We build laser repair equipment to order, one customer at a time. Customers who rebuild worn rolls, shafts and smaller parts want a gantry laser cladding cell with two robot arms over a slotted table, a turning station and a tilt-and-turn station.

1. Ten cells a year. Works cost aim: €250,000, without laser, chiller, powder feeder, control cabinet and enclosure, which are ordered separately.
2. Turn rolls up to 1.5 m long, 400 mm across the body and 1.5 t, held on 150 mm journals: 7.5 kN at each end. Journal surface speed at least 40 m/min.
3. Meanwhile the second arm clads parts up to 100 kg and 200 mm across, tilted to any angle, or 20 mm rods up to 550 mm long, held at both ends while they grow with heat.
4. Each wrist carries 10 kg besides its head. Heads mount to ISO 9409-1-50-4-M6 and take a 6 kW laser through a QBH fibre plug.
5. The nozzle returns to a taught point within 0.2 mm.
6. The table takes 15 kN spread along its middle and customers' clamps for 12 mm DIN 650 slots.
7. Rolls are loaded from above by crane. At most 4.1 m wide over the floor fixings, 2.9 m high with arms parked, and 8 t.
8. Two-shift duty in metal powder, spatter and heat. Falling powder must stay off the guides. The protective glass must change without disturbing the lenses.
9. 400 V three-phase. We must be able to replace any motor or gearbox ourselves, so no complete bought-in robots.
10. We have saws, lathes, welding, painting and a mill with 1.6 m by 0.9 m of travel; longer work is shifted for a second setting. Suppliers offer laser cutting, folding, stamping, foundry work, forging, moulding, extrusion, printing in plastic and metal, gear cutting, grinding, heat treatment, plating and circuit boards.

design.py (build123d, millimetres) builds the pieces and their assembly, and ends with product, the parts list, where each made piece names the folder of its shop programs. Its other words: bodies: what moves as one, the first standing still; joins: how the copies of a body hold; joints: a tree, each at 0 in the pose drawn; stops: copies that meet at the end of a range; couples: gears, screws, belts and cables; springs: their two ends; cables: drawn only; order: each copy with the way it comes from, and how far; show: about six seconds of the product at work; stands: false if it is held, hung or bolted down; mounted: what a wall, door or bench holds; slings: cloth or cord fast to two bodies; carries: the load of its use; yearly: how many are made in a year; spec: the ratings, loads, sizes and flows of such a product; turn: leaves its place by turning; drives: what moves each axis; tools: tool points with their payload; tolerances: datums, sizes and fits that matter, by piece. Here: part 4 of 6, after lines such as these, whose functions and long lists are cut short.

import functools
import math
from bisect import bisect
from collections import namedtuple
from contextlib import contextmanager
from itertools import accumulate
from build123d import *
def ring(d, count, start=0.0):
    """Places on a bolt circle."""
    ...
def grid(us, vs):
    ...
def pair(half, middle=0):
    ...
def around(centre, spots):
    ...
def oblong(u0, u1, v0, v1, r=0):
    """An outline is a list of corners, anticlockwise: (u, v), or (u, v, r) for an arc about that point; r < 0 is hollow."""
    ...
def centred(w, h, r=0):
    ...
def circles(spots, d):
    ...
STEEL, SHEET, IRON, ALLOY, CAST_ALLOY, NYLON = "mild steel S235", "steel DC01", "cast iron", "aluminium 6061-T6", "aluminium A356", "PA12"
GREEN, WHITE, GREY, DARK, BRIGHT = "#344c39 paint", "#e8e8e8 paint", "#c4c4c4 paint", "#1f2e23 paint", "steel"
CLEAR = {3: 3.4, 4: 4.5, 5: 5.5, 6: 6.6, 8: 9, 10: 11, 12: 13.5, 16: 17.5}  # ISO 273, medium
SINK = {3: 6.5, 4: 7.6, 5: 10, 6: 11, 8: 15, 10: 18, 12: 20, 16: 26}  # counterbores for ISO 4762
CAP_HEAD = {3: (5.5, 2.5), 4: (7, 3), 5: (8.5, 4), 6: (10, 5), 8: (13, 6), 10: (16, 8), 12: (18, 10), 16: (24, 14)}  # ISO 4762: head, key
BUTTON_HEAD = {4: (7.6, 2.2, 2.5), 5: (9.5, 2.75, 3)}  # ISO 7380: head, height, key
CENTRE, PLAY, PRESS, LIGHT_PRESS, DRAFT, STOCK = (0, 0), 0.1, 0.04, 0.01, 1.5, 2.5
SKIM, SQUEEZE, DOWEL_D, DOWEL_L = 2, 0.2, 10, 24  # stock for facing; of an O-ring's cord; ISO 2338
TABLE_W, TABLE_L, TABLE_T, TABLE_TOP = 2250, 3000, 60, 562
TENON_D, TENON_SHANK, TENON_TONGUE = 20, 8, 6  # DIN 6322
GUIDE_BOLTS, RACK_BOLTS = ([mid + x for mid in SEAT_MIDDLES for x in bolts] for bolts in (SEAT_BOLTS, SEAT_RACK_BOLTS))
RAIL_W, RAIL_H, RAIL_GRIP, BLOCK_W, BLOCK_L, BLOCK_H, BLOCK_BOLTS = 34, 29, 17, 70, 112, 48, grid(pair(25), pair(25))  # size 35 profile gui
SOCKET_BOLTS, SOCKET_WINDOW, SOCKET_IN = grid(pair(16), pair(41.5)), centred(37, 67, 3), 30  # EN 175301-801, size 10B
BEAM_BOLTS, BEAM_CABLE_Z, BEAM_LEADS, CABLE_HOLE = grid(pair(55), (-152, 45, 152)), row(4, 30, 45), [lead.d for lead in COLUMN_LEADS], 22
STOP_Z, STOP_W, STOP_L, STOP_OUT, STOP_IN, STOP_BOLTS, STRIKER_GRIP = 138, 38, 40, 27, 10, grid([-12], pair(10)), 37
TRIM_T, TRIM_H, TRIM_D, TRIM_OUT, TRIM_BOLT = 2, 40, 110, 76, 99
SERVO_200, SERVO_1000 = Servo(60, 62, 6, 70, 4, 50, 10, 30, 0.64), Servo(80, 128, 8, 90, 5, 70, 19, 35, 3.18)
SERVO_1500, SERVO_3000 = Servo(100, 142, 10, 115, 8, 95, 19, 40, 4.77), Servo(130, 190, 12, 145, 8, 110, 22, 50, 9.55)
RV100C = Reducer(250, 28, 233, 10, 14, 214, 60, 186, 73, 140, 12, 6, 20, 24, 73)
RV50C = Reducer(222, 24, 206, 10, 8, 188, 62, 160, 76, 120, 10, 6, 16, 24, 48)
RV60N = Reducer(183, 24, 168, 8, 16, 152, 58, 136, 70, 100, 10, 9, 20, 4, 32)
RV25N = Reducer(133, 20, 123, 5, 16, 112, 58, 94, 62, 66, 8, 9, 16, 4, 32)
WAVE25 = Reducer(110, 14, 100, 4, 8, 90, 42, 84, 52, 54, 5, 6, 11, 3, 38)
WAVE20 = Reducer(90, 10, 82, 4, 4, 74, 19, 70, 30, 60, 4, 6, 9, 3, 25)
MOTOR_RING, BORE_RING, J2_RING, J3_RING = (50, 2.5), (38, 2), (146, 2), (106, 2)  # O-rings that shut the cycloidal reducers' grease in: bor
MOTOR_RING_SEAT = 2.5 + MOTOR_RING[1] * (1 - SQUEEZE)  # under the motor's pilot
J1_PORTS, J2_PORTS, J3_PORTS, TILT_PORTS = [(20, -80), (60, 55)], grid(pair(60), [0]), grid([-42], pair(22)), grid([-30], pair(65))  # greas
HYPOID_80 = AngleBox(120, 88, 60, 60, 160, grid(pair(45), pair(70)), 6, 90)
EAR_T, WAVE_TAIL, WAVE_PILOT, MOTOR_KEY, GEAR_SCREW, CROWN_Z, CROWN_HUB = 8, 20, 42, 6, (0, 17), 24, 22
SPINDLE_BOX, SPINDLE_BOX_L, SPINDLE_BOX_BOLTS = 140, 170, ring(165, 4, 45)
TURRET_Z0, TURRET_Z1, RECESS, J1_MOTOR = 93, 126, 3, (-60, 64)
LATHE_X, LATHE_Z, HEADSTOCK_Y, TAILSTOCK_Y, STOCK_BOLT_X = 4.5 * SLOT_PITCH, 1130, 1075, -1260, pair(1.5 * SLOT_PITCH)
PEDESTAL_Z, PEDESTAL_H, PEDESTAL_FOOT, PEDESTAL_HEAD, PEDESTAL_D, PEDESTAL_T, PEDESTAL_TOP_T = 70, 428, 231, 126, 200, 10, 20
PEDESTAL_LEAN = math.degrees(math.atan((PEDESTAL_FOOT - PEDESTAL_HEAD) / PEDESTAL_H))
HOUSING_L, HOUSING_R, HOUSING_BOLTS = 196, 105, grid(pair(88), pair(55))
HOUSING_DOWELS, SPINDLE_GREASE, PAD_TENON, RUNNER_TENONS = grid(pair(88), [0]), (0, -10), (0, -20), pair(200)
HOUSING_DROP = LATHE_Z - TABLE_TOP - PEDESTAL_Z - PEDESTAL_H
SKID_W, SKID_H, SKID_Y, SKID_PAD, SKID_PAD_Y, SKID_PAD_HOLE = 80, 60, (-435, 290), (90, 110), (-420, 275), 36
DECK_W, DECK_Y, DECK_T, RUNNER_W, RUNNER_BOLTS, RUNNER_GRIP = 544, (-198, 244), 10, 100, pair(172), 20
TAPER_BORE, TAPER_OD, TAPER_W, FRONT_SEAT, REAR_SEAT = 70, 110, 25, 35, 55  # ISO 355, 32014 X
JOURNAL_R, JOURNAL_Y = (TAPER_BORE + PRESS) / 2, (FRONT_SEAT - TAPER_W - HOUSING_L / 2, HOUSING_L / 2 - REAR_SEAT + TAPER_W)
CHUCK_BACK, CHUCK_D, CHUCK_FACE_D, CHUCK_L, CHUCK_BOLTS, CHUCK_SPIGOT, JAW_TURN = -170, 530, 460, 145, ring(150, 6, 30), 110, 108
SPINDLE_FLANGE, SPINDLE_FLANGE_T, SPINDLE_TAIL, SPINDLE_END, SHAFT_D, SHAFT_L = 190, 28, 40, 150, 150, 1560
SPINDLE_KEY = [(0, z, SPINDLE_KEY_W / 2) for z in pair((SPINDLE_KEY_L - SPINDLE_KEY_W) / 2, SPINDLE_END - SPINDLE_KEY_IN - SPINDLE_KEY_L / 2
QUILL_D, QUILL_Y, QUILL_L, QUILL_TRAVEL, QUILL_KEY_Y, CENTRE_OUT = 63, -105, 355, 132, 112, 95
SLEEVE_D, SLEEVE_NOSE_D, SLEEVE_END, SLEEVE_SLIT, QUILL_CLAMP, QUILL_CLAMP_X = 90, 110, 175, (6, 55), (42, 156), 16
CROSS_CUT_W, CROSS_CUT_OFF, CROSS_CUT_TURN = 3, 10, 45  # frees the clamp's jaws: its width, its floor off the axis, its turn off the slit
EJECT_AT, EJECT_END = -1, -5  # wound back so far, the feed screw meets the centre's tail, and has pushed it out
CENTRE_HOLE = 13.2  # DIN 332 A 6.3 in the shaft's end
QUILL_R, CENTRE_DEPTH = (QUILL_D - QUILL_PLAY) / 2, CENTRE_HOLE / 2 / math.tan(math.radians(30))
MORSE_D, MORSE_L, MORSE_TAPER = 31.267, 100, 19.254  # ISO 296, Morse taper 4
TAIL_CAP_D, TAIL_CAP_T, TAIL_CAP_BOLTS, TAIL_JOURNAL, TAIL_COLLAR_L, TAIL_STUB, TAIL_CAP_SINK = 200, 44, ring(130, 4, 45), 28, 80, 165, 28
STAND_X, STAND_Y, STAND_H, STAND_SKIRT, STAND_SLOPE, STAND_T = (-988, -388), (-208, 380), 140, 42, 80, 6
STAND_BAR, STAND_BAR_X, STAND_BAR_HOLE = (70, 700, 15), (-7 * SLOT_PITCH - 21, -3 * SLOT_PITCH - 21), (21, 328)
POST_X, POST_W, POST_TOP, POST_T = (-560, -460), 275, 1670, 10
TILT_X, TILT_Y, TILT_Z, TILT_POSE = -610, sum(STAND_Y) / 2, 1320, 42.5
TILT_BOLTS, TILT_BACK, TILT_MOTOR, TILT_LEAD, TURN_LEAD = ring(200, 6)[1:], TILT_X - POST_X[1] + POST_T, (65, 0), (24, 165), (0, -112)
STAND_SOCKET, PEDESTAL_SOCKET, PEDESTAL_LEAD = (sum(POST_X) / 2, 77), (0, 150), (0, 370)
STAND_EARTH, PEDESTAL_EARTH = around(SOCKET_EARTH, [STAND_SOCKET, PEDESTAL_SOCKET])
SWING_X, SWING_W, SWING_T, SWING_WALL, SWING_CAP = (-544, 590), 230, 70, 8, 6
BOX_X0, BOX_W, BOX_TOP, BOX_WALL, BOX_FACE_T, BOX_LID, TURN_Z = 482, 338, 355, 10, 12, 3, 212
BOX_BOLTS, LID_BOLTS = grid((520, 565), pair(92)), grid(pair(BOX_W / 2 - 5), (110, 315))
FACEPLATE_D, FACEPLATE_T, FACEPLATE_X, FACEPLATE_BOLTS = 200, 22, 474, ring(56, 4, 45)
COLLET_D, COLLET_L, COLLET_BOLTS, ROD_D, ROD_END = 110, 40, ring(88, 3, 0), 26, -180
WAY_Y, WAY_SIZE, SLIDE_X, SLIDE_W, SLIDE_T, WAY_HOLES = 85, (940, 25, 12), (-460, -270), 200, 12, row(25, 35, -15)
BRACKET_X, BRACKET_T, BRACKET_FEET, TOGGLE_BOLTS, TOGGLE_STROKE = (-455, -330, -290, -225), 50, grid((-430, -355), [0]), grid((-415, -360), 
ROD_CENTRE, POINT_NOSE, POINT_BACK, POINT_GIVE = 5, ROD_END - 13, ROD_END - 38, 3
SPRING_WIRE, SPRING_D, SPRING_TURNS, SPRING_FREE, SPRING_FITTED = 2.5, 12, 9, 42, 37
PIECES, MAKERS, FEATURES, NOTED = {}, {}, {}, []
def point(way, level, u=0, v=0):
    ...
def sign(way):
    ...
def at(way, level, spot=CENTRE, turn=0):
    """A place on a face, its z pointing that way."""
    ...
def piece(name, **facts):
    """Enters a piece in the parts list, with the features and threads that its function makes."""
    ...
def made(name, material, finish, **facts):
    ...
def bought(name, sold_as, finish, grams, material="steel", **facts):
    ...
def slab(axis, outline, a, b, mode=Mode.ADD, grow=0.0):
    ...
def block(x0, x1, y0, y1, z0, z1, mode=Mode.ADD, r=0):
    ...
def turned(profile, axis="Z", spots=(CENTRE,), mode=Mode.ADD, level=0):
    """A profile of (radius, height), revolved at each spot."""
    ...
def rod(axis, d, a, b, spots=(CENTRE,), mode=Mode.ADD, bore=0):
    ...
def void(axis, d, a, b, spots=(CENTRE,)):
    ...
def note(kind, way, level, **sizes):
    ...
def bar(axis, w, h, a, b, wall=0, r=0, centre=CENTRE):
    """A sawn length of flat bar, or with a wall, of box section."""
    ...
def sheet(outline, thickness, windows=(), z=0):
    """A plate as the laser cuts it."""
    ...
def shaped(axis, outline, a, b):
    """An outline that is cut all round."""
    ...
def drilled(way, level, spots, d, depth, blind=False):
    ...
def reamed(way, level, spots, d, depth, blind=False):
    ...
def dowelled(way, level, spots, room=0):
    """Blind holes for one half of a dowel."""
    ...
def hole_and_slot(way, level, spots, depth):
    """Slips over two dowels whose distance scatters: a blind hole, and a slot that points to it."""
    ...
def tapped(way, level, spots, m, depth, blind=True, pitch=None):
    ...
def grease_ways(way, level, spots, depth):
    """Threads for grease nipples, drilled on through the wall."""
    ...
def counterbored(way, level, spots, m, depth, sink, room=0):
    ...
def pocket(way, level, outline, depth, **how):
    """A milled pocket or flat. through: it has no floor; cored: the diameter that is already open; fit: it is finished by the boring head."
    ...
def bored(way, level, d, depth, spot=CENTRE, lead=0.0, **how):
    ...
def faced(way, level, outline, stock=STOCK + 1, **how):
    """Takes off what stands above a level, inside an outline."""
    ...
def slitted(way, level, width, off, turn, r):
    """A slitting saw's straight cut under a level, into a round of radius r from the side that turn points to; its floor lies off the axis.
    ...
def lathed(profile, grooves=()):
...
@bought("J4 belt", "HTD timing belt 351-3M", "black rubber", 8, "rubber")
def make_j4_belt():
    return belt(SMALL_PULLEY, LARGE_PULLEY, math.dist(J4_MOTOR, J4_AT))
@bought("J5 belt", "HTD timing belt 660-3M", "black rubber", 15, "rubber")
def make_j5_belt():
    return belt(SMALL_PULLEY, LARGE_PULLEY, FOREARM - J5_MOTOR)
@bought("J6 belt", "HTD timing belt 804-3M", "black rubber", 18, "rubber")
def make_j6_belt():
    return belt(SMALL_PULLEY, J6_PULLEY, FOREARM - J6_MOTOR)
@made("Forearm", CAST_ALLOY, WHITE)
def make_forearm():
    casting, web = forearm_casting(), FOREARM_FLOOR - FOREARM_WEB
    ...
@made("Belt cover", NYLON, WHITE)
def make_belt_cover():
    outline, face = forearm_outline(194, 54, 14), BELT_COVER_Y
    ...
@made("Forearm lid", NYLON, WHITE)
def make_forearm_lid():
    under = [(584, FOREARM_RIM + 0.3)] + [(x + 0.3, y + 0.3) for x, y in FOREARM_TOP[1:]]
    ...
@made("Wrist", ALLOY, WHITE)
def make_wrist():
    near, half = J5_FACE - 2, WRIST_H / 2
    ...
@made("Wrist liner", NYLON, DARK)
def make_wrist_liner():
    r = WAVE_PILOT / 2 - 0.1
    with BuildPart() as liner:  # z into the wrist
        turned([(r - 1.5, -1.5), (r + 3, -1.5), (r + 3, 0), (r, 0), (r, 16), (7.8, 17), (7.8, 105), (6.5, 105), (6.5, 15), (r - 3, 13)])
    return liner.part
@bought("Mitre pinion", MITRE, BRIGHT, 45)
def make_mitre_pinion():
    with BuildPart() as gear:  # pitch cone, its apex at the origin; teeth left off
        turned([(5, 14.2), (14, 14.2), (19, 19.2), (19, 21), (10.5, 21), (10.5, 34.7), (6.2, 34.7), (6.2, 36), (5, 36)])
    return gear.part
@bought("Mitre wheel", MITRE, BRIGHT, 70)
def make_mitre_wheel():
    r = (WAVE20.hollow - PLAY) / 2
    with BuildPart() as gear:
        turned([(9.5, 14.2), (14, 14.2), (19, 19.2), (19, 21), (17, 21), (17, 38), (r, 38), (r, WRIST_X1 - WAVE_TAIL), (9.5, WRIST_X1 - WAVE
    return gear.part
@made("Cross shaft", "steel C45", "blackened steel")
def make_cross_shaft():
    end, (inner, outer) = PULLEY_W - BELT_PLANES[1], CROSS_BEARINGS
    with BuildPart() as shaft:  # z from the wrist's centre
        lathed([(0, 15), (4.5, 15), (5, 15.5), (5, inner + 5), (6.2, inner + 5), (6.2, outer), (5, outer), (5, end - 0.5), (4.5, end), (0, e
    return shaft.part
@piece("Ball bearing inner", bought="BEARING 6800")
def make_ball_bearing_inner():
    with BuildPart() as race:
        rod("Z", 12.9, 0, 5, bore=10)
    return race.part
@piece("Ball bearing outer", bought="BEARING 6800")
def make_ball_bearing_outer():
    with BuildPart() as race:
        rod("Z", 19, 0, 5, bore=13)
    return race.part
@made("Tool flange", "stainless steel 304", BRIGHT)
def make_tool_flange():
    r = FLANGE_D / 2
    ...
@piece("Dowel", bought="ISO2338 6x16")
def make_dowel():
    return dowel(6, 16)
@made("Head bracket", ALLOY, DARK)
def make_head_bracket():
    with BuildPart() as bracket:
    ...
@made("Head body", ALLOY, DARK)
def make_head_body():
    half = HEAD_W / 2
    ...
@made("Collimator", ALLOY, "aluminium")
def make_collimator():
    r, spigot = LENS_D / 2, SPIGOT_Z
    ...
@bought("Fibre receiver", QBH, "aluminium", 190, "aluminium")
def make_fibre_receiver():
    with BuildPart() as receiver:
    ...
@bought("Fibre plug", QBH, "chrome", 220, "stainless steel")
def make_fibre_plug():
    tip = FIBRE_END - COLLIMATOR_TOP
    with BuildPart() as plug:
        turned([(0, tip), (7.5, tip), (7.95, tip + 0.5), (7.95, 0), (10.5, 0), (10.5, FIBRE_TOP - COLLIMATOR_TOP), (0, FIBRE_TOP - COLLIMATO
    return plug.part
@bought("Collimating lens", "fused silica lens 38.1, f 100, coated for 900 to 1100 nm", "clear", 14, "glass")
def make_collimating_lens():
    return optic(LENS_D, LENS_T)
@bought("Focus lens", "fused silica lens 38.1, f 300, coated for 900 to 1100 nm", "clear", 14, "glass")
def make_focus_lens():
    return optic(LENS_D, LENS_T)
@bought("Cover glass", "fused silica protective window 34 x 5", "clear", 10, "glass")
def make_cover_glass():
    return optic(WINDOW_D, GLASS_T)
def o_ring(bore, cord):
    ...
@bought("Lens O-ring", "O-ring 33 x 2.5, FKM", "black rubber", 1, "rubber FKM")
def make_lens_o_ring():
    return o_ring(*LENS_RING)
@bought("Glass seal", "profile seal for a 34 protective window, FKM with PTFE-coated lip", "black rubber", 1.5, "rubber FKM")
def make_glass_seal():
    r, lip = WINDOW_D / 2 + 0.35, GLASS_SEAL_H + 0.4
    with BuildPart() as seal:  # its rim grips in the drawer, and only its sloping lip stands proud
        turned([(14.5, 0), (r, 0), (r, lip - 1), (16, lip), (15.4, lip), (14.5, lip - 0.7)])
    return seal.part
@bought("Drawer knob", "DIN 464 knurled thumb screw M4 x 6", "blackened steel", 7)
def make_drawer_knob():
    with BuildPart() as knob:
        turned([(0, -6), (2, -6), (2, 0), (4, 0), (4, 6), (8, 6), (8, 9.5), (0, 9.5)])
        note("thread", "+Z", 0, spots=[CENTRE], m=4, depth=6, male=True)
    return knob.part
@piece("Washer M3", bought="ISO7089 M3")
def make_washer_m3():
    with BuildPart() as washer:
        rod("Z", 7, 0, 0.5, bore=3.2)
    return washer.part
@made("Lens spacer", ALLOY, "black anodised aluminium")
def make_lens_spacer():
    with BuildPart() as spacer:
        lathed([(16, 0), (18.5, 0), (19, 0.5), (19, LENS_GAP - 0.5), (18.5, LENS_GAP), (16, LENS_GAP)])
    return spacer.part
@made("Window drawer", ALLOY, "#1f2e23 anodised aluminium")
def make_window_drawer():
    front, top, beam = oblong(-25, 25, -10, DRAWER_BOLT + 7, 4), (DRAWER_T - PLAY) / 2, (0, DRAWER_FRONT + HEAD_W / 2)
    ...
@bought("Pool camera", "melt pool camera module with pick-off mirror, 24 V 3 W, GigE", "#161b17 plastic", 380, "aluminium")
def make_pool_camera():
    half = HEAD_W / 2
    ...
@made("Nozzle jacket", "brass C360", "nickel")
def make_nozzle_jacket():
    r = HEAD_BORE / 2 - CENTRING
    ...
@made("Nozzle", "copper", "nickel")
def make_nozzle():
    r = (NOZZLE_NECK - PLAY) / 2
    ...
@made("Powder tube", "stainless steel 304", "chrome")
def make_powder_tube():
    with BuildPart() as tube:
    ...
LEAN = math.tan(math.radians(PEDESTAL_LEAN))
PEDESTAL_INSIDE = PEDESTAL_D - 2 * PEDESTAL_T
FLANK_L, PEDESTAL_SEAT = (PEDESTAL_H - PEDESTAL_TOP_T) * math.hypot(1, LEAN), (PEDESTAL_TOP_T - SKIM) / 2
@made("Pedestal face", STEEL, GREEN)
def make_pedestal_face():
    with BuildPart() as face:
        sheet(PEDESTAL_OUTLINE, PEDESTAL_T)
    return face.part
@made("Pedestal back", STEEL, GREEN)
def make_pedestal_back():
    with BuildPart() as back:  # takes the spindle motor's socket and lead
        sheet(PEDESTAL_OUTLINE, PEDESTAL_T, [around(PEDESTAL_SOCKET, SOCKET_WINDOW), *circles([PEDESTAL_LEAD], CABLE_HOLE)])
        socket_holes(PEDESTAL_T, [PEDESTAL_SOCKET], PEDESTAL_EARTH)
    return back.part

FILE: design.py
def mitred_bar(length, width, thickness, start, end):
    """Flat bar along x, its ends leaning toward +x by start and end degrees as z rises."""
    a, b = (thickness / 2 * math.tan(math.radians(lean)) for lean in (start, end))
    with BuildPart() as flat:
        slab("Y", [(-length / 2 - a, -thickness / 2), (length / 2 - b, -thickness / 2), (length / 2 + b, thickness / 2), (a - length / 2, thickness / 2)], *pair(width / 2))
        note("bar", "X", -length / 2, to=length / 2, w=width, h=thickness, wall=0, r=0, centre=CENTRE, bevels=(start, end))
    return flat.part


@made("Pedestal flank", STEEL, GREEN)
def make_pedestal_flank():
    return mitred_bar(FLANK_L, PEDESTAL_INSIDE, PEDESTAL_T, -PEDESTAL_LEAN, -PEDESTAL_LEAN)


@made("Pedestal top", STEEL, GREEN)
def make_pedestal_top():
    blank = mitred_bar(2 * (PEDESTAL_HEAD + PEDESTAL_SEAT * LEAN), PEDESTAL_INSIDE, PEDESTAL_TOP_T + SKIM, PEDESTAL_LEAN, -PEDESTAL_LEAN)
    with BuildPart() as top:
        add(blank)
        faced("+Z", PEDESTAL_SEAT, centred(2 * PEDESTAL_HEAD, PEDESTAL_INSIDE), SKIM, whole=True)
        drilled("+Z", PEDESTAL_SEAT, HOUSING_BOLTS, CLEAR[12], PEDESTAL_TOP_T)
        hole_and_slot("+Z", PEDESTAL_SEAT, HOUSING_DOWELS, DOWEL_L / 2 + 1)
    return top.part


@made("Skid", STEEL, GREEN)
def make_skid():
    return mitred_bar(SKID_Y[1] - SKID_Y[0] - SKID_H, SKID_W, SKID_H, 45, -45)


@made("Skid pad", STEEL, GREEN)
def make_skid_pad():
    with BuildPart() as pad:
        sheet(centred(*SKID_PAD, 6), PEDESTAL_Z - SKID_H + SKIM, z=-SKIM)
        faced("-Z", 0, centred(*SKID_PAD), SKIM, whole=True)
        drilled("-Z", 0, [(0, SKID_PAD_HOLE)], CLEAR[10], PEDESTAL_Z - SKID_H)
        reamed("-Z", 0, [PAD_TENON], TENON_D, PEDESTAL_Z - SKID_H)
    return pad.part


RUNNER_H, RUNNER_X = PEDESTAL_Z - DECK_T, (DECK_W - RUNNER_W) / 2
DECK_MID, DECK_L = sum(DECK_Y) / 2, DECK_Y[1] - DECK_Y[0]


@made("Tail runner", STEEL, GREEN)
def make_tail_runner():
    with BuildPart() as runner:
        bar("Y", RUNNER_W, RUNNER_H + SKIM, *pair(DECK_L / 2), centre=(0, (RUNNER_H - SKIM) / 2))
        faced("-Z", 0, centred(RUNNER_W, DECK_L), SKIM, whole=True)
        reamed("-Z", 0, grid([STOCK_BOLT_X[1] - RUNNER_X], RUNNER_TENONS), TENON_D, TENON_SHANK + 1, blind=True)
        counterbored("+Z", RUNNER_H, grid([STOCK_BOLT_X[1] - RUNNER_X], RUNNER_BOLTS), 10, RUNNER_H, RUNNER_H - RUNNER_GRIP)
        for way in ("+Y", "-Y"):
            pocket(way, sign(way) * DECK_L / 2, oblong(4, 32, 8, 46, 5.5), 12)  # for a pinch bar
    return runner.part


@made("Tail apron", STEEL, GREEN)
def make_tail_apron():
    with BuildPart() as apron:
        bar("X", DECK_T, RUNNER_H - SKIM, *pair(DECK_W / 2 - RUNNER_W), centre=(0, (RUNNER_H + SKIM) / 2))
    return apron.part


@made("Tail deck", STEEL, GREEN)
def make_tail_deck():
    with BuildPart() as deck:
        reach = [centred(300, 160, 20), *circles(around((0, DECK_MID), grid(STOCK_BOLT_X, RUNNER_BOLTS)), 20)]  # to the screws
        sheet(oblong(*pair(DECK_W / 2), *DECK_Y), DECK_T, reach)
    return deck.part


HOUSING_OUTLINE = [(-PEDESTAL_HEAD, -HOUSING_DROP - 0.4), (PEDESTAL_HEAD, -HOUSING_DROP - 0.4), (0, 8, HOUSING_R)]
HOUSING_END, HOUSING_TOP, HOUSING_PLATE = HOUSING_L / 2, sum(HOUSING_OUTLINE[2][1:]), 200


def housing_block():
    slab("Y", HOUSING_OUTLINE, *pair(HOUSING_PLATE / 2))
    for way in ("-Y", "+Y"):
        faced(way, sign(way) * HOUSING_END, oblong(*pair(PEDESTAL_HEAD + 2), -HOUSING_DROP - 4, HOUSING_R + 10), 2, whole=True)
    block(*pair(PEDESTAL_HEAD), *pair(HOUSING_END), -HOUSING_DROP - 1, -HOUSING_DROP, Mode.SUBTRACT)  # ground to the centre height
    tapped("-Z", -HOUSING_DROP, HOUSING_BOLTS, 12, 20)
    dowelled("-Z", -HOUSING_DROP, HOUSING_DOWELS)


@made("Spindle housing", STEEL, GREY)
def make_spindle_housing():
    with BuildPart() as housing:
        housing_block()
        for way, seat in (("-Y", FRONT_SEAT), ("+Y", REAR_SEAT)):
            bored(way, sign(way) * HOUSING_END, TAPER_OD - PRESS, seat, lead=1)
            bored(way, sign(way) * (HOUSING_END - seat), TAPER_OD - 10, HOUSING_END - seat, through=True)
        tapped("+Y", HOUSING_END, SPINDLE_BOX_BOLTS, 10, 18)
        grease_ways("+Z", HOUSING_TOP, [SPINDLE_GREASE], HOUSING_TOP - TAPER_OD / 2 + 6)  # between the bearings
    return housing.part


@made("Spindle", "steel C45", BRIGHT)
def make_spindle():
    r, (front, rear) = JOURNAL_R, JOURNAL_Y
    with BuildPart() as spindle:  # z along the lathe's +y
        lathed([(0, CHUCK_BACK - 5), (CHUCK_SPIGOT / 2 - 1, CHUCK_BACK - 5), ((CHUCK_SPIGOT - PLAY) / 2, CHUCK_BACK - 4), ((CHUCK_SPIGOT - PLAY) / 2, CHUCK_BACK),
                (SPINDLE_FLANGE / 2, CHUCK_BACK), (SPINDLE_FLANGE / 2, CHUCK_BACK + SPINDLE_FLANGE_T), (42.5, CHUCK_BACK + SPINDLE_FLANGE_T), (42.5, front), (r, front),
                (r, rear - 2), (r - 1, rear - 1), (32.5, rear - 1), (32.5, rear + 15), (31, rear + 16.5), (SPINDLE_TAIL / 2, rear + 16.5), (SPINDLE_TAIL / 2, SPINDLE_END - 1),
                (SPINDLE_TAIL / 2 - 1, SPINDLE_END), (0, SPINDLE_END)], grooves=[(31, rear - 1, rear + 3.15)])
        note("thread", "+Z", rear + 16.5, spots=[CENTRE], m=65, pitch=2, depth=13.5, male=True)
        tapped("-Z", CHUCK_BACK, CHUCK_BOLTS, 16, SPINDLE_FLANGE_T, blind=False)
        pocket("+X", SPINDLE_TAIL / 2, SPINDLE_KEY, 5)
    return spindle.part


@bought("Spindle key", "DIN 6885 A parallel key 12 x 8 x 56", BRIGHT, 40)
def make_spindle_key():
    with BuildPart() as key:
        slab("X", SPINDLE_KEY, SPINDLE_TAIL / 2 - 5, SPINDLE_TAIL / 2 + 3)
    return key.part


TAPER_BEARING = "taper roller bearing 32014 X, 70 x 110 x 25"


@bought("Bearing cone", TAPER_BEARING, BRIGHT, 550)
def make_bearing_cone():
    with BuildPart() as cone:  # with its rollers; the wide end toward +z
        turned([(TAPER_BORE / 2, 0), (42, 0), (42, 2), (48, 2), (52, 19), (46, 21), (46, TAPER_W), (TAPER_BORE / 2, TAPER_W)])
    return cone.part


@bought("Bearing cup", TAPER_BEARING, BRIGHT, 290)
def make_bearing_cup():
    with BuildPart() as cup:
        turned([(48.05, 0), (TAPER_OD / 2, 0), (TAPER_OD / 2, 19), (52.05, 19), (48.05, 2)])
    return cup.part


@bought("Spindle seal", "radial shaft seal 85 x 110 x 8, NBR", "black rubber", 60, "rubber NBR")
def make_spindle_seal():
    with BuildPart() as seal:
        turned([(42.5, 0), (44, 0), (45, 6), (53, 6), (53, 0), (TAPER_OD / 2, 0), (TAPER_OD / 2, 8), (42.5, 8)])
    return seal.part


@bought("Locknut", "bearing locknut KMK 13, M65 x 2, with locking insert", BRIGHT, 240)
def make_locknut():
    with BuildPart() as nut:
        rod("Z", 85, 0, 14, bore=65)
        void("Z", 7, 0, 14, ring(86, 4))
        note("thread", "+Z", 14, spots=[CENTRE], m=65, pitch=2, depth=14)
    return nut.part


SPINDLE_GEARBOX = "planetary gearbox, size 140, 30:1, keyed hollow output 40"


@bought("Spindle gearbox", SPINDLE_GEARBOX, GREY, 12000)
def make_spindle_gearbox():
    with BuildPart() as case:  # the output looks toward -z
        slab("Z", centred(SPINDLE_BOX, SPINDLE_BOX - 1, 10), 0, 15)
        rod("Z", SPINDLE_BOX - 2, 0, SPINDLE_BOX_L)
        slab("Z", [(*s, 16) for s in ring(152, 4)], SPINDLE_BOX_L - 25, SPINDLE_BOX_L)
        rod("Z", TAPER_OD - PLAY, -5, 0)
        void("Z", 60 + PLAY, -5, 6)
        void("Z", 80 + PLAY, 6 - PLAY, SPINDLE_BOX_L - SERVO_3000.reach - 4)
        drilled("+Z", 15, SPINDLE_BOX_BOLTS, CLEAR[10], 15)
        motor_seat("+Z", SPINDLE_BOX_L, SERVO_3000, turn=0)
    return case.part


@bought("Spindle gearbox output", SPINDLE_GEARBOX, BRIGHT, 3500)
def make_spindle_gearbox_output():
    with BuildPart() as output:
        rod("Z", 60, -4, 6)
        rod("Z", 80, 6, SPINDLE_BOX_L - SERVO_3000.reach - 4 - PLAY)
        void("Z", SPINDLE_TAIL, -4, SPINDLE_END - HOUSING_END + 1)
        block(0, SPINDLE_TAIL / 2 + 3.3, -6, 6, -4, SPINDLE_END - HOUSING_END, Mode.SUBTRACT)
    return output.part


@bought("Spindle gearbox input", SPINDLE_GEARBOX, BRIGHT, 170)
def make_spindle_gearbox_input():
    return input_gear(SERVO_3000)


CHUCK = "three-jaw self-centring lathe chuck 530, stepped jaws"


@bought("Chuck", CHUCK, BRIGHT, 160000)
def make_chuck():
    with BuildPart() as chuck:  # z out of its face
        turned([(0, 6), (CHUCK_SPIGOT / 2, 6), (CHUCK_SPIGOT / 2, 0), (CHUCK_D / 2 - 4, 0), (CHUCK_D / 2, 4), (CHUCK_D / 2, 32), (CHUCK_D / 2 - 4, 36), (CHUCK_FACE_D / 2, 36),
                (CHUCK_FACE_D / 2, CHUCK_L), (0, CHUCK_L)])
        fillet(chuck.edges().sort_by(Axis.Z)[-1], 16)
        counterbored("+Z", CHUCK_L, CHUCK_BOLTS, 16, CHUCK_L, 20)
        with PolarLocations(0, 3):
            with Locations((155, 0, CHUCK_L)):
                Box(160, 50, 40, mode=Mode.SUBTRACT)
        with PolarLocations(CHUCK_FACE_D / 2, 3, 60):
            with Locations((0, 0, 75)):
                Box(40, 22, 22, mode=Mode.SUBTRACT)  # key sockets
    return chuck.part


@bought("Chuck jaw", CHUCK, BRIGHT, 4200)
def make_chuck_jaw():
    r = SHAFT_D / 2
    with BuildPart() as jaw:
        slab("Y", [(r, -20), (r + 150, -20), (r + 150, 30), (r + 105, 30), (r + 105, 58), (r + 58, 58), (r + 58, 86), (r, 86)], -25, 25)
    return jaw.part


@bought("Work shaft", "steel shaft 150 x 1560, centre-drilled, to be clad", "chrome", 216000, prop=True)
def make_work_shaft():
    with BuildPart() as shaft:
        turned([(0, 0), (SHAFT_D / 2, 0), (SHAFT_D / 2, SHAFT_L - 2), (SHAFT_D / 2 - 2, SHAFT_L), (CENTRE_HOLE / 2, SHAFT_L), (0, SHAFT_L - CENTRE_DEPTH)])
        void("Z", 6.3, SHAFT_L - 14, SHAFT_L)
    return shaft.part


@made("Quill housing", STEEL, GREY)
def make_quill_housing():
    with BuildPart() as housing:
        housing_block()
        bored("+Y", HOUSING_END, SLEEVE_D, HOUSING_END, lead=1)
        bored("-Y", -HOUSING_END, QUILL_D + 3, HOUSING_END, through=True)  # relieved behind the sleeve
        counterbored("+Y", HOUSING_END, TAIL_CAP_BOLTS, 8, HOUSING_END, TAIL_CAP_SINK)  # the cap is screwed on from the front
        drilled("-Y", -HOUSING_END, TAIL_CAP_BOLTS, CLEAR[8], HOUSING_END)
    return housing.part


@made("Quill sleeve", "ductile iron", GREY)
def make_quill_sleeve():
    r, nose, (slit, slit_l) = (SLEEVE_D + PRESS) / 2, SLEEVE_NOSE_D / 2, SLEEVE_SLIT
    with BuildPart() as sleeve:  # guides the quill close to the work; the clamp lever draws its slit nose shut
        lathed([(QUILL_D / 2, 1), (r - 1, 1), (r, 3), (r, HOUSING_END), (nose, HOUSING_END), (nose, SLEEVE_END - 2), (nose - 2, SLEEVE_END), (QUILL_D / 2, SLEEVE_END)])
        pocket("+Y", nose, [(0, SLEEVE_END - slit_l, slit / 2), (0, SLEEVE_END + slit, slit / 2)], nose - QUILL_D / 2 + 0.5, through=True)
        slitted("+Z", SLEEVE_END - slit_l + CROSS_CUT_W, CROSS_CUT_W, CROSS_CUT_OFF, 90 + CROSS_CUT_TURN, nose)
        faced("+X", QUILL_CLAMP_X, [(*QUILL_CLAMP, 10), (nose + 10, QUILL_CLAMP[1], 10)], 30)
        drilled("+X", QUILL_CLAMP_X, [QUILL_CLAMP], CLEAR[10], QUILL_CLAMP_X - slit / 2)
        tapped("+X", -slit / 2, [QUILL_CLAMP], 10, 20)
        tapped("+X", nose, [(0, QUILL_KEY_Y)], 8, nose - QUILL_D / 2 + 0.5, blind=False)
    return sleeve.part


@bought("Clamp lever", "adjustable clamping lever 78, M10 x 32", "black paint", 130)
def make_clamp_lever():
    with BuildPart() as lever:
        turned([(0, -32), (5, -32), (5, 0), (8, 0), (8, 32), (11, 32), (11, 52), (9, 54), (0, 54)])
        slab("Y", [(0, 46, 6), (73, 64, 5)], -6, 6)
        note("thread", "+Z", 0, spots=[CENTRE], m=10, depth=32, male=True)
    return lever.part


@made("Quill", "alloy steel 42CrMo4", "chrome")
def make_quill():
    r, front = QUILL_R, QUILL_Y + QUILL_L
    small = MORSE_D / 2 - (MORSE_L + 4) / MORSE_TAPER / 2
    with BuildPart() as quill:  # z along the lathe's +y
        lathed([(16, QUILL_Y), (r - 1, QUILL_Y), (r, QUILL_Y + 1), (r, front - 1), (r - 1, front), (MORSE_D / 2, front), (small, front - MORSE_L - 4),
                (12, front - MORSE_L - 4), (12, QUILL_Y + 36), (16, QUILL_Y + 36)])
        pocket("+X", r, [(0, QUILL_KEY_Y - QUILL_TRAVEL, 4.1), (0, QUILL_KEY_Y - EJECT_END, 4.1)], 4)
    return quill.part


@made("Feed nut", "phosphor bronze", "bronze")
def make_feed_nut():
    r = 16 + PRESS / 2
    with BuildPart() as nut:
        lathed([(0, 0), (r, 0), (r, 35), (r - 0.5, 36), (0, 36)])
        tapped("+Z", 36, [CENTRE], 20, 36, blind=False)
    return nut.part


THRUST_Y, TAIL_CAP_Y = -HOUSING_END - 20, -HOUSING_END - TAIL_CAP_T


@made("Feed screw", "steel C45", BRIGHT)
def make_feed_screw():
    r, end, tip = (TAIL_JOURNAL - 0.06) / 2, TAIL_CAP_Y - TAIL_STUB, QUILL_Y + QUILL_TRAVEL + 30
    ejector = QUILL_Y + QUILL_L - MORSE_L + EJECT_AT
    with BuildPart() as screw:
        lathed([(0, end), (r - 1, end), (r, end + 1), (r, THRUST_Y), (19, THRUST_Y), (19, THRUST_Y + 7), (10, THRUST_Y + 7), (10, tip - 2), (8, tip),
                (8, ejector - 1), (7, ejector), (0, ejector)], grooves=[(8.2, THRUST_Y + 7, QUILL_Y)])
        note("thread", "+Z", tip, spots=[CENTRE], m=20, depth=tip - QUILL_Y, male=True)
        drilled("+Y", r, [(0, end + 18)], 8, 2 * r)  # for a tommy bar
    return screw.part


@made("Thrust collar", "steel C45", BRIGHT)
def make_thrust_collar():
    with BuildPart() as collar:
        lathed([(TAIL_JOURNAL / 2, 0), (19.5, 0), (20, 0.5), (20, TAIL_COLLAR_L - 1), (19, TAIL_COLLAR_L), (TAIL_JOURNAL / 2, TAIL_COLLAR_L)])
        tapped("+X", 20, [(0, 20)], 6, 7, blind=False)
    return collar.part


@made("Tail cap", STEEL, GREEN)
def make_tail_cap():
    r = TAIL_CAP_D / 2
    with BuildPart() as cap:  # z away from the housing
        lathed([(TAIL_JOURNAL / 2, 20), (QUILL_D / 2 + 2, 20), (QUILL_D / 2 + 2, 0), (71.5, 0), (71.5, 4), (r - 1, 4), (r, 5), (r, TAIL_CAP_T - 3), (r - 3, TAIL_CAP_T), (TAIL_JOURNAL / 2, TAIL_CAP_T)])
        tapped("-Z", 0, TAIL_CAP_BOLTS, 8, 16)
    return cap.part


@bought("Live centre", "spring-loaded live centre, Morse taper 4, 60 degrees", "chrome", 1500)
def make_live_centre():
    with BuildPart() as centre:
        turned([(0, -MORSE_L), (MORSE_D / 2 - MORSE_L / MORSE_TAPER / 2, -MORSE_L), (MORSE_D / 2, 0), (MORSE_D / 2, 3), (30, 3), (30, 54), (28, 56), (16, 56),
                (16, CENTRE_OUT - 16 / math.tan(math.radians(30))), (0, CENTRE_OUT)])
    return centre.part


# ================================================================ positioner
STAND_Z = STAND_BAR[2]
STAND_PATH = [(STAND_X[1], STAND_Z), (STAND_X[1], STAND_H), (STAND_X[0] + STAND_SLOPE, STAND_H), (STAND_X[0], STAND_SKIRT), (STAND_X[0], STAND_Z)]
STAND_BEND, STAND_WAY, POST_H = 8, 50, POST_TOP - POST_T - TABLE_TOP - STAND_H


def bend_centres(path, r):
    """Centres of the arcs of radius r inside each corner of a path that turns left."""
    found = []
    for a, b, c in zip(*([Vector(*p) for p in path[k:]] for k in range(3))):
        into, out = (b - a).normalized(), (c - b).normalized()
        centre = b - into * (r * math.tan(math.radians(into.get_angle(out)) / 2)) + Vector(-into.Y, into.X) * r
        found.append((centre.X, centre.Y))
    return found


STAND_BENDS = bend_centres(STAND_PATH, STAND_BEND + STAND_T)
STAND_OUTLINE = [STAND_PATH[0], *[(*c, STAND_BEND + STAND_T) for c in STAND_BENDS], STAND_PATH[-1]]


@made("Stand hood", STEEL, GREEN)
def make_stand_hood():
    inside = [(STAND_X[0] + STAND_T, STAND_Z), *[(*c, -STAND_BEND) for c in STAND_BENDS[::-1]], (STAND_X[1] - STAND_T, STAND_Z)]
    with BuildPart() as hood:
        slab("Y", STAND_OUTLINE + inside, STAND_Y[0] + STAND_T, STAND_Y[1] - STAND_T)
        void("Z", STAND_WAY, STAND_H - STAND_T, STAND_H, [(STAND_SOCKET[0], TILT_Y)])  # cable way into the post
    return hood.part


@made("Stand end", STEEL, GREEN)
def make_stand_end():
    with BuildPart() as end:
        sheet(STAND_OUTLINE, STAND_T)
    return end.part


@made("Stand back", STEEL, GREEN)
def make_stand_back():
    with BuildPart() as back:  # takes the positioner's socket
        sheet(STAND_OUTLINE, STAND_T, [around(STAND_SOCKET, SOCKET_WINDOW)])
        socket_holes(STAND_T, [STAND_SOCKET], STAND_EARTH)
    return back.part


@made("Stand rib", STEEL, GREEN)
def make_stand_rib():
    with BuildPart() as rib:  # carries the post
        outline = [(STAND_X[0] + 20, STAND_Z), (STAND_X[1] - 16, STAND_Z), (STAND_X[1] - 16, STAND_H - STAND_T), (STAND_X[0] + STAND_SLOPE + 20, STAND_H - STAND_T)]
        sheet(outline, POST_T, circles([STAND_SOCKET], STAND_WAY), -POST_T / 2)
    return rib.part


@made("Stand bar", STEEL, GREEN)
def make_stand_bar():
    width, length, thickness = STAND_BAR
    with BuildPart() as foot:
        bar("Y", width, thickness, *pair(length / 2), centre=(0, thickness / 2))
        drilled("+Z", thickness, grid([STAND_BAR_HOLE[0]], pair(STAND_BAR_HOLE[1])), CLEAR[10], thickness)
    return foot.part


POST_OUTLINE = around((0, TABLE_TOP + STAND_H - TILT_Z), oblong(*pair(POST_W / 2), 0, POST_H))  # about the tilt axis


@made("Post face", STEEL, GREEN)
def make_post_face():
    with BuildPart() as face:
        sheet(POST_OUTLINE, POST_T, circles([CENTRE], RV100C.od + 2))
    return face.part


@made("Post back", STEEL, GREEN)
def make_post_back():
    motor = around(TILT_MOTOR, centred(SERVO_1500.flange + 4, SERVO_1500.flange + 4, 14))
    with BuildPart() as back:
        sheet(POST_OUTLINE, POST_T, [motor, *circles(TILT_BOLTS + TILT_PORTS, CLEAR[12]), *circles([(TILT_LEAD[0], -TILT_LEAD[1])], CABLE_HOLE)])
    return back.part


@made("Post edge", STEEL, "#8e918e paint")
def make_post_edge():
    with BuildPart() as edge:
        bar("Z", POST_X[1] - POST_X[0] - 2 * POST_T, POST_T, 0, POST_H)
    return edge.part


@made("Post cap", STEEL, GREEN)
def make_post_cap():
    with BuildPart() as cap:
        bar("Y", POST_X[1] - POST_X[0], POST_T, *pair(POST_W / 2), centre=(0, POST_T / 2))
    return cap.part


TILT_FIXTURE = grid((-70, 72), pair(58))

@made("Tilt housing", ALLOY, GREY)
def make_tilt_housing():
    r, seat, spigot, bore = RV100C.od / 2, -RV100C.height, (RV100C.hollow - PLAY) / 2, 21
    with BuildPart() as housing:  # z along the tilt axis, from the swing arm's back
        lathed([(bore, TILT_BACK), (r - 1, TILT_BACK), (r, TILT_BACK + 1), (r, seat), (spigot, seat), (spigot, seat + 3.5), (spigot - 0.5, seat + 4), (bore, seat + 4)])
        drilled("+Z", seat, TILT_FIXTURE, 8, seat - TILT_BACK)  # hold it on the mill
        tapped("+Z", seat, case_bolts(RV100C), RV100C.m, 20)
        tapped("-Z", TILT_BACK, TILT_BOLTS, 12, 23)
        servo_seat("-Z", TILT_BACK, SERVO_1500, seat - TILT_BACK, TILT_MOTOR, blind=True)
        drilled("+Y", r, [TURN_LEAD], 20, r - bore + 3)  # brings the turn motor's lead to the axis
        drilled("+Z", seat, TILT_PORTS, 12, seat - TILT_BACK)  # to the reducer's grease nipples
    return housing.part


PANEL_BOLTS = grid(pair(190), pair(50))


@made("Swing arm", STEEL, GREEN)
def make_swing_arm():
    with BuildPart() as arm:
        bar("X", SWING_W, SWING_T, SWING_X[0] + SWING_CAP, SWING_X[1] - SWING_CAP, SWING_WALL, 10, (0, SWING_T / 2))
        drilled("-Z", 0, output_bolts(RV100C), CLEAR[RV100C.out_m], SWING_WALL)
        drilled("-Z", 0, BOX_BOLTS + [CENTRE], CABLE_HOLE, SWING_WALL)  # for screws, key and the turn motor's lead
        drilled("+Z", SWING_T, output_bolts(RV100C), 20, SWING_WALL)  # lets screws and key through
        drilled("+Z", SWING_T, BOX_BOLTS, CLEAR[8], SWING_WALL)
        tapped("+Z", SWING_T, PANEL_BOLTS, 5, SWING_WALL, blind=False)
        pocket("+Z", SWING_T, oblong(BOX_X0 + 8, SWING_X[1] + 12, -48, 48, 11), SWING_WALL, through=True)
    return arm.part


@made("Swing cap", STEEL, GREEN)
def make_swing_cap():
    with BuildPart() as cap:
        sheet(centred(SWING_W, SWING_T, 10), SWING_CAP)
    return cap.part


@made("Swing panel", SHEET, GREEN)
def make_swing_panel():
    with BuildPart() as panel:
        sheet(centred(420, 143, 6), TRIM_T, circles(PANEL_BOLTS, CLEAR[5]))
    return panel.part


@made("Slide way", STEEL, GREEN)
def make_slide_way():
    length, width, height = WAY_SIZE
    with BuildPart() as way:
        bar("X", width, height, *pair(length / 2), centre=(0, height / 2))
        tapped("+Z", height, grid(WAY_HOLES, [0]), 8, height, blind=False)
    return way.part


SLIDE_BOLTS, SLIDE_TOP = grid(WAY_HOLES[1:4:2], pair(WAY_Y)), SWING_T + WAY_SIZE[2] + SLIDE_T


@made("Tail slide", ALLOY, GREEN)
def make_tail_slide():
    with BuildPart() as slide:
        bar("X", SLIDE_W, SLIDE_T, *SLIDE_X, centre=(0, -SLIDE_T / 2))
        drilled("+Z", 0, BRACKET_FEET, CLEAR[8], SLIDE_T)
        for x, y in SLIDE_BOLTS:  # slots as long as the pitch of the ways' holes set it to any rod
            pocket("+Z", 0, [(end, y, CLEAR[8] / 2) for end in pair((WAY_HOLES[1] - WAY_HOLES[0]) / 2, x)], SLIDE_T, through=True)
    return slide.part


TOGGLE_Z = TURN_Z - 25


@made("Tail bracket", ALLOY, GREEN)
def make_tail_bracket():
    back, step, toe, nose = BRACKET_X
    with BuildPart() as bracket:
        shaped("Y", [(back, SLIDE_TOP), (toe, SLIDE_TOP), (toe + 11, TOGGLE_Z - 13, -11), (nose, TOGGLE_Z - 2), (nose, TURN_Z + 27), (step + 10, TURN_Z + 27),
                     (step - 1, TOGGLE_Z + 11, -11), (back, TOGGLE_Z)], *pair(BRACKET_T / 2))
        tapped("-Z", SLIDE_TOP, BRACKET_FEET, 8, 16)
        tapped("+Z", TOGGLE_Z, TOGGLE_BOLTS, 5, 10)
        reamed("+X", nose, [(0, TURN_Z)], 16, nose - step - 10)
    return bracket.part


TOGGLE = "push-pull toggle clamp, 16 mm plunger, 20 stroke, locks past centre, with sprung revolving point"


@bought("Toggle clamp", TOGGLE, "chrome", 420)
def make_toggle_clamp():
    back = BRACKET_X[0] + 25
    with BuildPart() as clamp:  # z = 0 on the plunger's axis
        block(back, back + 85, -24, 24, -25, -21, r=4)
        block(back + 5, back + 80, -11, 11, -21, 0)
        rod("X", 24, back + 5, back + 80)
        for y in (-11, 7):
            slab("Y", [(back + 12, 6, 6), (back + 4, 34, 6)], y, y + 4)
        slab("Y", [(back + 4, 34, 7), (back + 108, 42, 5)], -8, 8)  # lever, as locked
        drilled("+Z", -21, TOGGLE_BOLTS, CLEAR[5], 4)
        void("X", 16, back + 40, back + 80)
        void("X", 20, back + 40 - TOGGLE_STROKE, back + 50)
    return clamp.part


@bought("Toggle plunger", TOGGLE, "chrome", 300)
def make_toggle_plunger():
    back = BRACKET_X[0] + 65
    with BuildPart() as plunger:
        turned([(0, back), (9.95, back), (9.95, back + 10), (7.96, back + 10), (7.96, POINT_NOSE), (5.02, POINT_NOSE), (5.02, POINT_BACK + 5), (6.2, POINT_BACK + 5),
                (6.2, POINT_BACK - SPRING_FITTED), (0, POINT_BACK - SPRING_FITTED)], "X")
    return plunger.part


@bought("Toggle point", TOGGLE, "chrome", 25)
def make_toggle_point():
    tip, shoulder = ROD_END + ROD_CENTRE, POINT_NOSE + POINT_GIVE
    with BuildPart() as centre:  # gives way as the rod grows with the heat of cladding
        turned([(0, POINT_BACK), (6.15, POINT_BACK), (6.15, POINT_BACK + 3), (5, POINT_BACK + 3), (5, shoulder), (7.5, shoulder), (7.5, tip - 7.5 * math.sqrt(3)), (0, tip)], "X")
    return centre.part


@bought("Point spring", TOGGLE, BRIGHT, 11, "spring steel")
def make_point_spring():
    with BuildPart() as spring:  # 52 N/mm: it presses the point with 260 N
        with BuildLine():
            coil = Helix((SPRING_FITTED - SPRING_WIRE) / SPRING_TURNS, SPRING_FITTED - SPRING_WIRE, (SPRING_D - SPRING_WIRE) / 2, (0, 0, SPRING_WIRE / 2))
        with BuildSketch(Plane(coil @ 0, z_dir=coil % 0)):
            Circle(SPRING_WIRE / 2)
        sweep(is_frenet=True)
    return spring.part


@made("End box", ALLOY, GREEN)
def make_end_box():
    mouth, floor = SWING_X[1] - BOX_LID, BOX_X0 + BOX_FACE_T
    with BuildPart() as box:
        bar("Y", mouth - BOX_X0, BOX_TOP - SWING_T, *pair(BOX_W / 2), centre=((mouth + BOX_X0) / 2, (BOX_TOP + SWING_T) / 2))
        pocket("+X", mouth, oblong(*pair(BOX_W / 2 - BOX_WALL), SWING_T + BOX_WALL + 2, BOX_TOP - BOX_WALL, 18), mouth - floor)
        pocket("+X", mouth, oblong(-48, 48, SWING_T - 14, SWING_T + 28, 11), mouth - floor)
        bored("+X", floor, HYPOID_80.pilot, BOX_FACE_T, (0, TURN_Z), through=True)
        tapped("+X", mouth, LID_BOLTS, 5, 10)
        tapped("-X", BOX_X0, [(v, TURN_Z + u) for u, v in HYPOID_80.bolts], HYPOID_80.m, BOX_FACE_T, blind=False)
        tapped("-Z", SWING_T, BOX_BOLTS, 8, BOX_WALL + 2, blind=False)
    return box.part


@made("Box lid", SHEET, GREEN)
def make_box_lid():
    with BuildPart() as lid:
        sheet(oblong(*pair(BOX_W / 2), SWING_T, BOX_TOP, 2), BOX_LID, circles(LID_BOLTS, CLEAR[5]))
    return lid.part


@bought("Turn gearbox", TURN_BOX, "aluminium", 4800, "aluminium")
def make_turn_gearbox():
    return angle_gearbox(HYPOID_80, 32)


@bought("Turn gearbox output", TURN_BOX, BRIGHT, 1100)
def make_turn_gearbox_output():
    face = BOX_X0 + BOX_FACE_T - FACEPLATE_X + RECESS
    with BuildPart() as output:
        turned([(0, -70), (CROWN_HUB / 2, -70), (CROWN_HUB / 2, -CROWN_Z), (20, -CROWN_Z), (20, -4), (16, -4), (16, 4.5), (39.95, 4.5), (39.95, face - 0.5), (39.5, face), (0, face)])
        tapped("+Z", face, FACEPLATE_BOLTS, 8, 12)
    return output.part


@bought("Turn gearbox input", TURN_BOX, BRIGHT, 200)
def make_turn_gearbox_input():
    return input_gear(SERVO_1000, HYPOID_80.ahead - CROWN_HUB / 2 - PLAY)


@made("Faceplate", "steel C45", BRIGHT)
def make_faceplate():
    r = FACEPLATE_D / 2
    with BuildPart() as plate:
        lathed([(15, RECESS), (40, RECESS), (40, 0), (r - 1, 0), (r, 1), (r, FACEPLATE_T - 2), (r - 2, FACEPLATE_T), (15, FACEPLATE_T)])
        counterbored("+Z", FACEPLATE_T, FACEPLATE_BOLTS, 8, FACEPLATE_T - RECESS, 9)
        tapped("+Z", FACEPLATE_T, COLLET_BOLTS, 6, FACEPLATE_T, blind=False)
        tapped("+Z", FACEPLATE_T, ring(170, 1, -40), 8, 12)  # for a driving dog
    return plate.part


@bought("Small chuck", "three-jaw scroll chuck 110, front mounting", "chrome", 2600)
def make_small_chuck():
    with BuildPart() as chuck:
        rod("Z", COLLET_D, 0, COLLET_L)
        fillet(chuck.edges().sort_by(Axis.Z)[-1], 5)
        rod("Z", 30 - PLAY, -3, 0)
        with PolarLocations(0, 3, 60):
            with Locations((ROD_D / 2 + 18, 0, COLLET_L + 2)):
                Box(36, 14, 12)
            with Locations((ROD_D / 2 + 8, 0, COLLET_L + 10)):
                Box(16, 14, 20)
        void("Z", ROD_D + 1, 15, COLLET_L)
        counterbored("+Z", COLLET_L, COLLET_BOLTS, 6, COLLET_L, 10)
    return chuck.part


ROD_FOOT = FACEPLATE_X - FACEPLATE_T - 15


@bought("Work rod", "steel rod 26 x 617, centre-drilled, to be clad", "chrome", 2550, prop=True)
def make_work_rod():
    length = ROD_FOOT - ROD_END
    with BuildPart() as work:
        turned([(0, 0), (ROD_D / 2, 0), (ROD_D / 2, length), (ROD_CENTRE / math.sqrt(3), length), (0, length - ROD_CENTRE)])
    return work.part


# ================================================================ screws, dowels, seals and nipples
def screw(standard, m, length):
    head, height, key = {"ISO4762": (CAP_HEAD[m][0], m, CAP_HEAD[m][1]), "ISO7380": BUTTON_HEAD.get(m), "ISO4026": (m, 0, m / 2)}[standard]
    tip = min(0.12 * m, 0.6)
    crown = {"ISO4762": [(head / 2, 0), (head / 2, 0.9 * m), (0.45 * head, m)], "ISO4026": [],
             "ISO7380": [(head / 2, 0), (head / 2, 0.15 * height), (0.42 * head, 0.6 * height), (0.22 * head, height)]}[standard]
    with BuildPart() as fastener:
        turned([(0, -length), (m / 2 - tip, -length), (m / 2, tip - length), (m / 2, 0), *crown, (0, height)])
        slab("Z", ring(key / math.cos(math.pi / 6), 6), height - 0.5 * m, height, Mode.SUBTRACT)
    return fastener.part

def screw_name(m, length, standard="ISO4762"):
    name = {"ISO4762": "Cap screw", "ISO7380": "Button screw", "ISO4026": "Set screw"}[standard] + f" M{m}x{length}"
    if name not in PIECES:
        piece(name, bought=f"{standard} M{m}x{length}")(lambda: screw(standard, m, length))
    return name


def dowel(d, length):
    with BuildPart() as pin:
        turned([(0, 0), (0.4 * d, 0), (d / 2, d / 10), (d / 2, length - d / 10), (0.4 * d, length), (0, length)])
    return pin.part


def dowel_name(d, length):
    name = f"Dowel {d}x{length}"
    if name not in PIECES:
        piece(name, bought=f"ISO2338 {d}x{length}")(lambda: dowel(d, length))
    return name


def o_ring_name(bore, cord):
    name = f"O-ring {bore}x{cord}"
    if name not in PIECES:
        piece(name, bought=f"ORING {bore}x{cord}", material="rubber NBR")(lambda: o_ring(bore, cord))
    return name


@bought("Grease nipple", "DIN 3405 A flush grease nipple M6", "zinc steel", 2)
def make_grease_nipple():
    with BuildPart() as nipple:
        rod("Z", 6, -6, 0)
        slab("Z", ring(8, 6), 0, 3)
        turned([(0, 1), (2.5, 3), (0, 3)], mode=Mode.SUBTRACT)
        note("thread", "+Z", 0, spots=[CENTRE], m=6, depth=6, male=True)
    return nipple.part


# ================================================================ where each copy goes, in the order of assembly
PLACES, BODIES, JOINS, JOINTS, COUPLES, DRIVES, TOOLS, STOPS, SLINGS, CABLES, MOUNTED, STEPS, GROUPS = {}, {"frame": []}, [], [], [], [], [], [], [], [], [], [[]], []
WORLD, MOTORS, FLOWS, SPRINGS = Location(), {}, [], []


def heading(place, way):
    return tuple((place * Pos(point(way, sign(way)))).position - place.position)


def spot_of(place, *xyz):
    return tuple((place * Pos(*xyz)).position)


def facing(origin, x_dir, z_dir):
    return Location(Plane(origin, x_dir=x_dir, z_dir=z_dir))


def together(parts, way="+Z", travel=150, **how):
    """One step: (piece, body, place) for each copy. They come from that side of the first place."""
    names = []
    for name, body, place in parts:
        PLACES.setdefault(name, []).append(place)
        names.append(f"{name}-{len(PLACES[name])}")
        BODIES.setdefault(body, []).append(names[-1])
    STEPS[-1].append({"put": names, **(how or {"from": heading(parts[0][2], way), "travel": travel})})
    return names


def put(name, body, place, way="+Z", travel=150, **joins):
    copy, = together([(name, body, place)], way, travel)
    for word, others in joins.items():
        JOINS.extend([copy, other, word] for other in ([others] if isinstance(others, str) else others))
    return copy


def screws(body, place, way, level, spots, m, length, standard="ISO4762", travel=0):
    """Cap screws are class 12.9. All go in with medium threadlocker, which also seals the holes that open into a reducer's grease."""
    return together([(screw_name(m, length, standard), body, place * at(way, level, s)) for s in spots], travel=travel or length + 2)


def fit_dowels(body, place, way, level, spots, into, sunk=DOWEL_L / 2):
    for pin in together([(dowel_name(DOWEL_D, DOWEL_L), body, place * at(way, level - sign(way) * sunk, s)) for s in spots], travel=DOWEL_L):
        JOINS.append([pin, into, "press"])


def fit_nipples(body, place, way, level, spots, travel=10):
    together([("Grease nipple", body, place * at(way, level, s)) for s in spots], travel=travel)


def fit_o_ring(body, face, seal, grooved=False):
    """Laid on a face, or in its groove; the piece that comes next squeezes it."""
    put(o_ring_name(*seal), body, face * Pos(0, 0, seal[1] * (1 - SQUEEZE) / (-2 if grooved else 2)), travel=10)


def fit_sockets(place, level, wall, spots, earth):
    """On a wall that looks toward +y. The first socket's earth contact is wired to a stud inside."""
    for socket in (place * at("+Y", level, spot) for spot in spots):
        put("Supply socket", "frame", socket, travel=40)
        screws("frame", socket, "+Z", 4, SOCKET_BOLTS, 4, 10)
    put("Earth stud", "frame", place * at("-Y", level - wall, earth), travel=10)
    (x, z), (u, v), inside = spots[0], earth, level - SOCKET_IN
    cable(4, ("frame", place, [(x, inside, z + 24), (x, inside - 16, z + 24), (u, inside - 16, v), (u, level - wall - EARTH_OUT, v)]), finish=EARTH_LEAD)


def fit_striker(name, body, place):
    striker = put(name, body, place, travel=20)
    screws(body, place, "+Z", STRIKER_GRIP, [CENTRE], 8, 45)
    return striker


@contextmanager
def aside(name, place, way, travel):
    """What is put inside is built as a group, and then brought in."""
    GROUPS.append(name)
    name = f"{name} {GROUPS.count(name)}"
    STEPS.append([])
    yield
    steps = STEPS.pop()
    STEPS[-1] += [{"group": name, "steps": steps}, {"put": ["@" + name], "from": heading(place, way), "travel": travel}]


def joint(name, on, moves, place, way, span=None, kind="hinge", **more):
    JOINTS.append({"name": name, "type": kind, "on": on, "moves": moves, "at": tuple(place.position), "axis": heading(place, way), **({"range": span} if span else {}), **more})


def servo_parts(name, size, on, place):
    return together([(SERVOS[size], on, place), (SERVOS[size] + " rotor", name + " rotor", place)], "-Z", size.reach + 10)


def fix_servo(name, size, on, place, length):
    screws(on, place, "-Z", -size.plate, servo_bolts(size), size.m, length)
    joint(name + " rotor", on, name + " rotor", place, "+Z")
    MOTORS[name] = place


def fit_servo(name, size, on, place, wall):
    """A belt motor, screwed through a wall into nut bars."""
    motor = servo_parts(name, size, on, place)
    together([("Nut bar", on, place * Pos(0, y, wall)) for y in pair(NUT_BAR_HALF)], travel=20)
    fix_servo(name, size, on, place, 5 * math.ceil((size.plate + wall + NUT_BAR_T) / 5))
    return motor


def couple_servo(name, size, on, place, gear_out, ratio, output=None, sealed=False):
    """The gearbox's input gear is keyed and locked on the motor's shaft, and goes in with the motor."""
    if sealed:
        fit_o_ring(on, place * at("-Z", MOTOR_RING_SEAT), MOTOR_RING)
    with aside("motor", place, "-Z", 100):
        motor = servo_parts(name, size, on, place)
        gear_in = put(gear_out.split(" output")[0] + " input", name + " rotor", place, travel=size.reach)
        screws(name + " rotor", place, "-X", -size.shaft / 2 - 4, [GEAR_SCREW], 4, 4, "ISO4026", travel=10)
    fix_servo(name, size, on, place, {5: 16, 8: 20}[size.m])
    COUPLES.append({"follows": name + " rotor", "drive": output or name, "ratio": ratio, "between": [gear_in, gear_out], "unit": True})
    return motor


def fit_reducer(name, size, on, place, moves, out_place, wave=None):
    """A strain wave unit comes with its input, which belongs to the body named by wave."""
    parts = together([(name + " case", on, place), (name + " output", moves, out_place)] + [(name + " input", wave, place)] * bool(wave), "+Z", 180)
    if size:
        fix_reducer(size, on, place)
    return parts


def fix_reducer(size, on, place):
    screws(on, place, "+Z", size.flange, case_bolts(size), size.m, {RV100C: 45, RV50C: 40, RV60N: 40, RV25N: 30, WAVE25: 20, WAVE20: 16}[size])


def drive(name, motor, rated, peak, speed, **more):
    DRIVES.append({"joint": name, "by": motor, "rated": rated, "peak": peak, "speed": speed, "brake": True, **more})


def cable(d, *legs, bend=0, finish="black rubber"):
    """Straight runs between corners, which are rounded; each leg is (body, place, corners)."""
    bodies, way = zip(*[(body, Vector(spot_of(place, *p))) for body, place, points in legs for p in points])
    runs = [b - a for a, b in zip(way, way[1:])]
    sharp = [0, *(math.tan(math.radians(a.get_angle(b)) / 2) for a, b in zip(runs, runs[1:])), 0]
    room = [run.length / max(a + b, 1e-6) for run, a, b in zip(runs, sharp, sharp[1:])]
    through = []
    for k, (body, corner) in enumerate(zip(bodies, way)):
        before, after = max(k - 1, 0), min(k, len(runs) - 1)
        setback = sharp[k] * min(bend or 3.2 * d, room[before], room[after])
        for side, run in ((-1, runs[before].normalized()), (1, runs[after].normalized())):
            spot = corner + run * side * setback
            if not through or (spot - Vector(through[-1][1])).length > 0.5:
                through.append([body, tuple(spot), tuple(run)])
    CABLES.append({"d": d, "finish": finish, "through": through})


def meshed(place, rack_place, gear):
    """The place, turned about its z so that the pinion's teeth stand in the rack's gaps."""
    turn = (rack_place.inverse() * place).position.X / (gear.module * gear.teeth / 2)
    tooth = Vector(spot_of(rack_place, -math.sin(turn), 0, -math.cos(turn))) - rack_place.position
    return facing(place.position, tooth, heading(place, "+Z"))


def fit_pinion(name, title, gear, on, place, reach, shaft, rack_copy, slide, way):
    wheel = put(title, name + " pinion", place * Pos(0, 0, reach - gear.width + 2), "+Z", 40, press=shaft)
    joint(name + " pinion", on, name + " pinion", place, way)
    COUPLES.append({"follows": name + " pinion", "drive": slide, "ratio": 360 / (math.pi * gear.module * gear.teeth), "between": [wheel, rack_copy]})


def fit_guide(on, moves, place, offsets, length):
    parts = together([("Guide rail", on, place)] + [("Guide block", body, place * Pos(x, 0, 0)) for body, x in zip(moves, offsets)], "+Z", 160)
    for covered in (False, True):
        screws(on, place, "+Z", RAIL_GRIP, [(x, 0) for x in GUIDE_BOLTS if covered == any(abs(x - mid) < (BLOCK_L + SINK[8]) / 2 for mid in offsets)], 8, length)
    STEPS[-1][-1]["aside"] = {runner: tuple(Vector(heading(place, way)) * (BLOCK_L + 10)) for runner, way in zip(parts[1:], ("-X", "+X") * 2)}
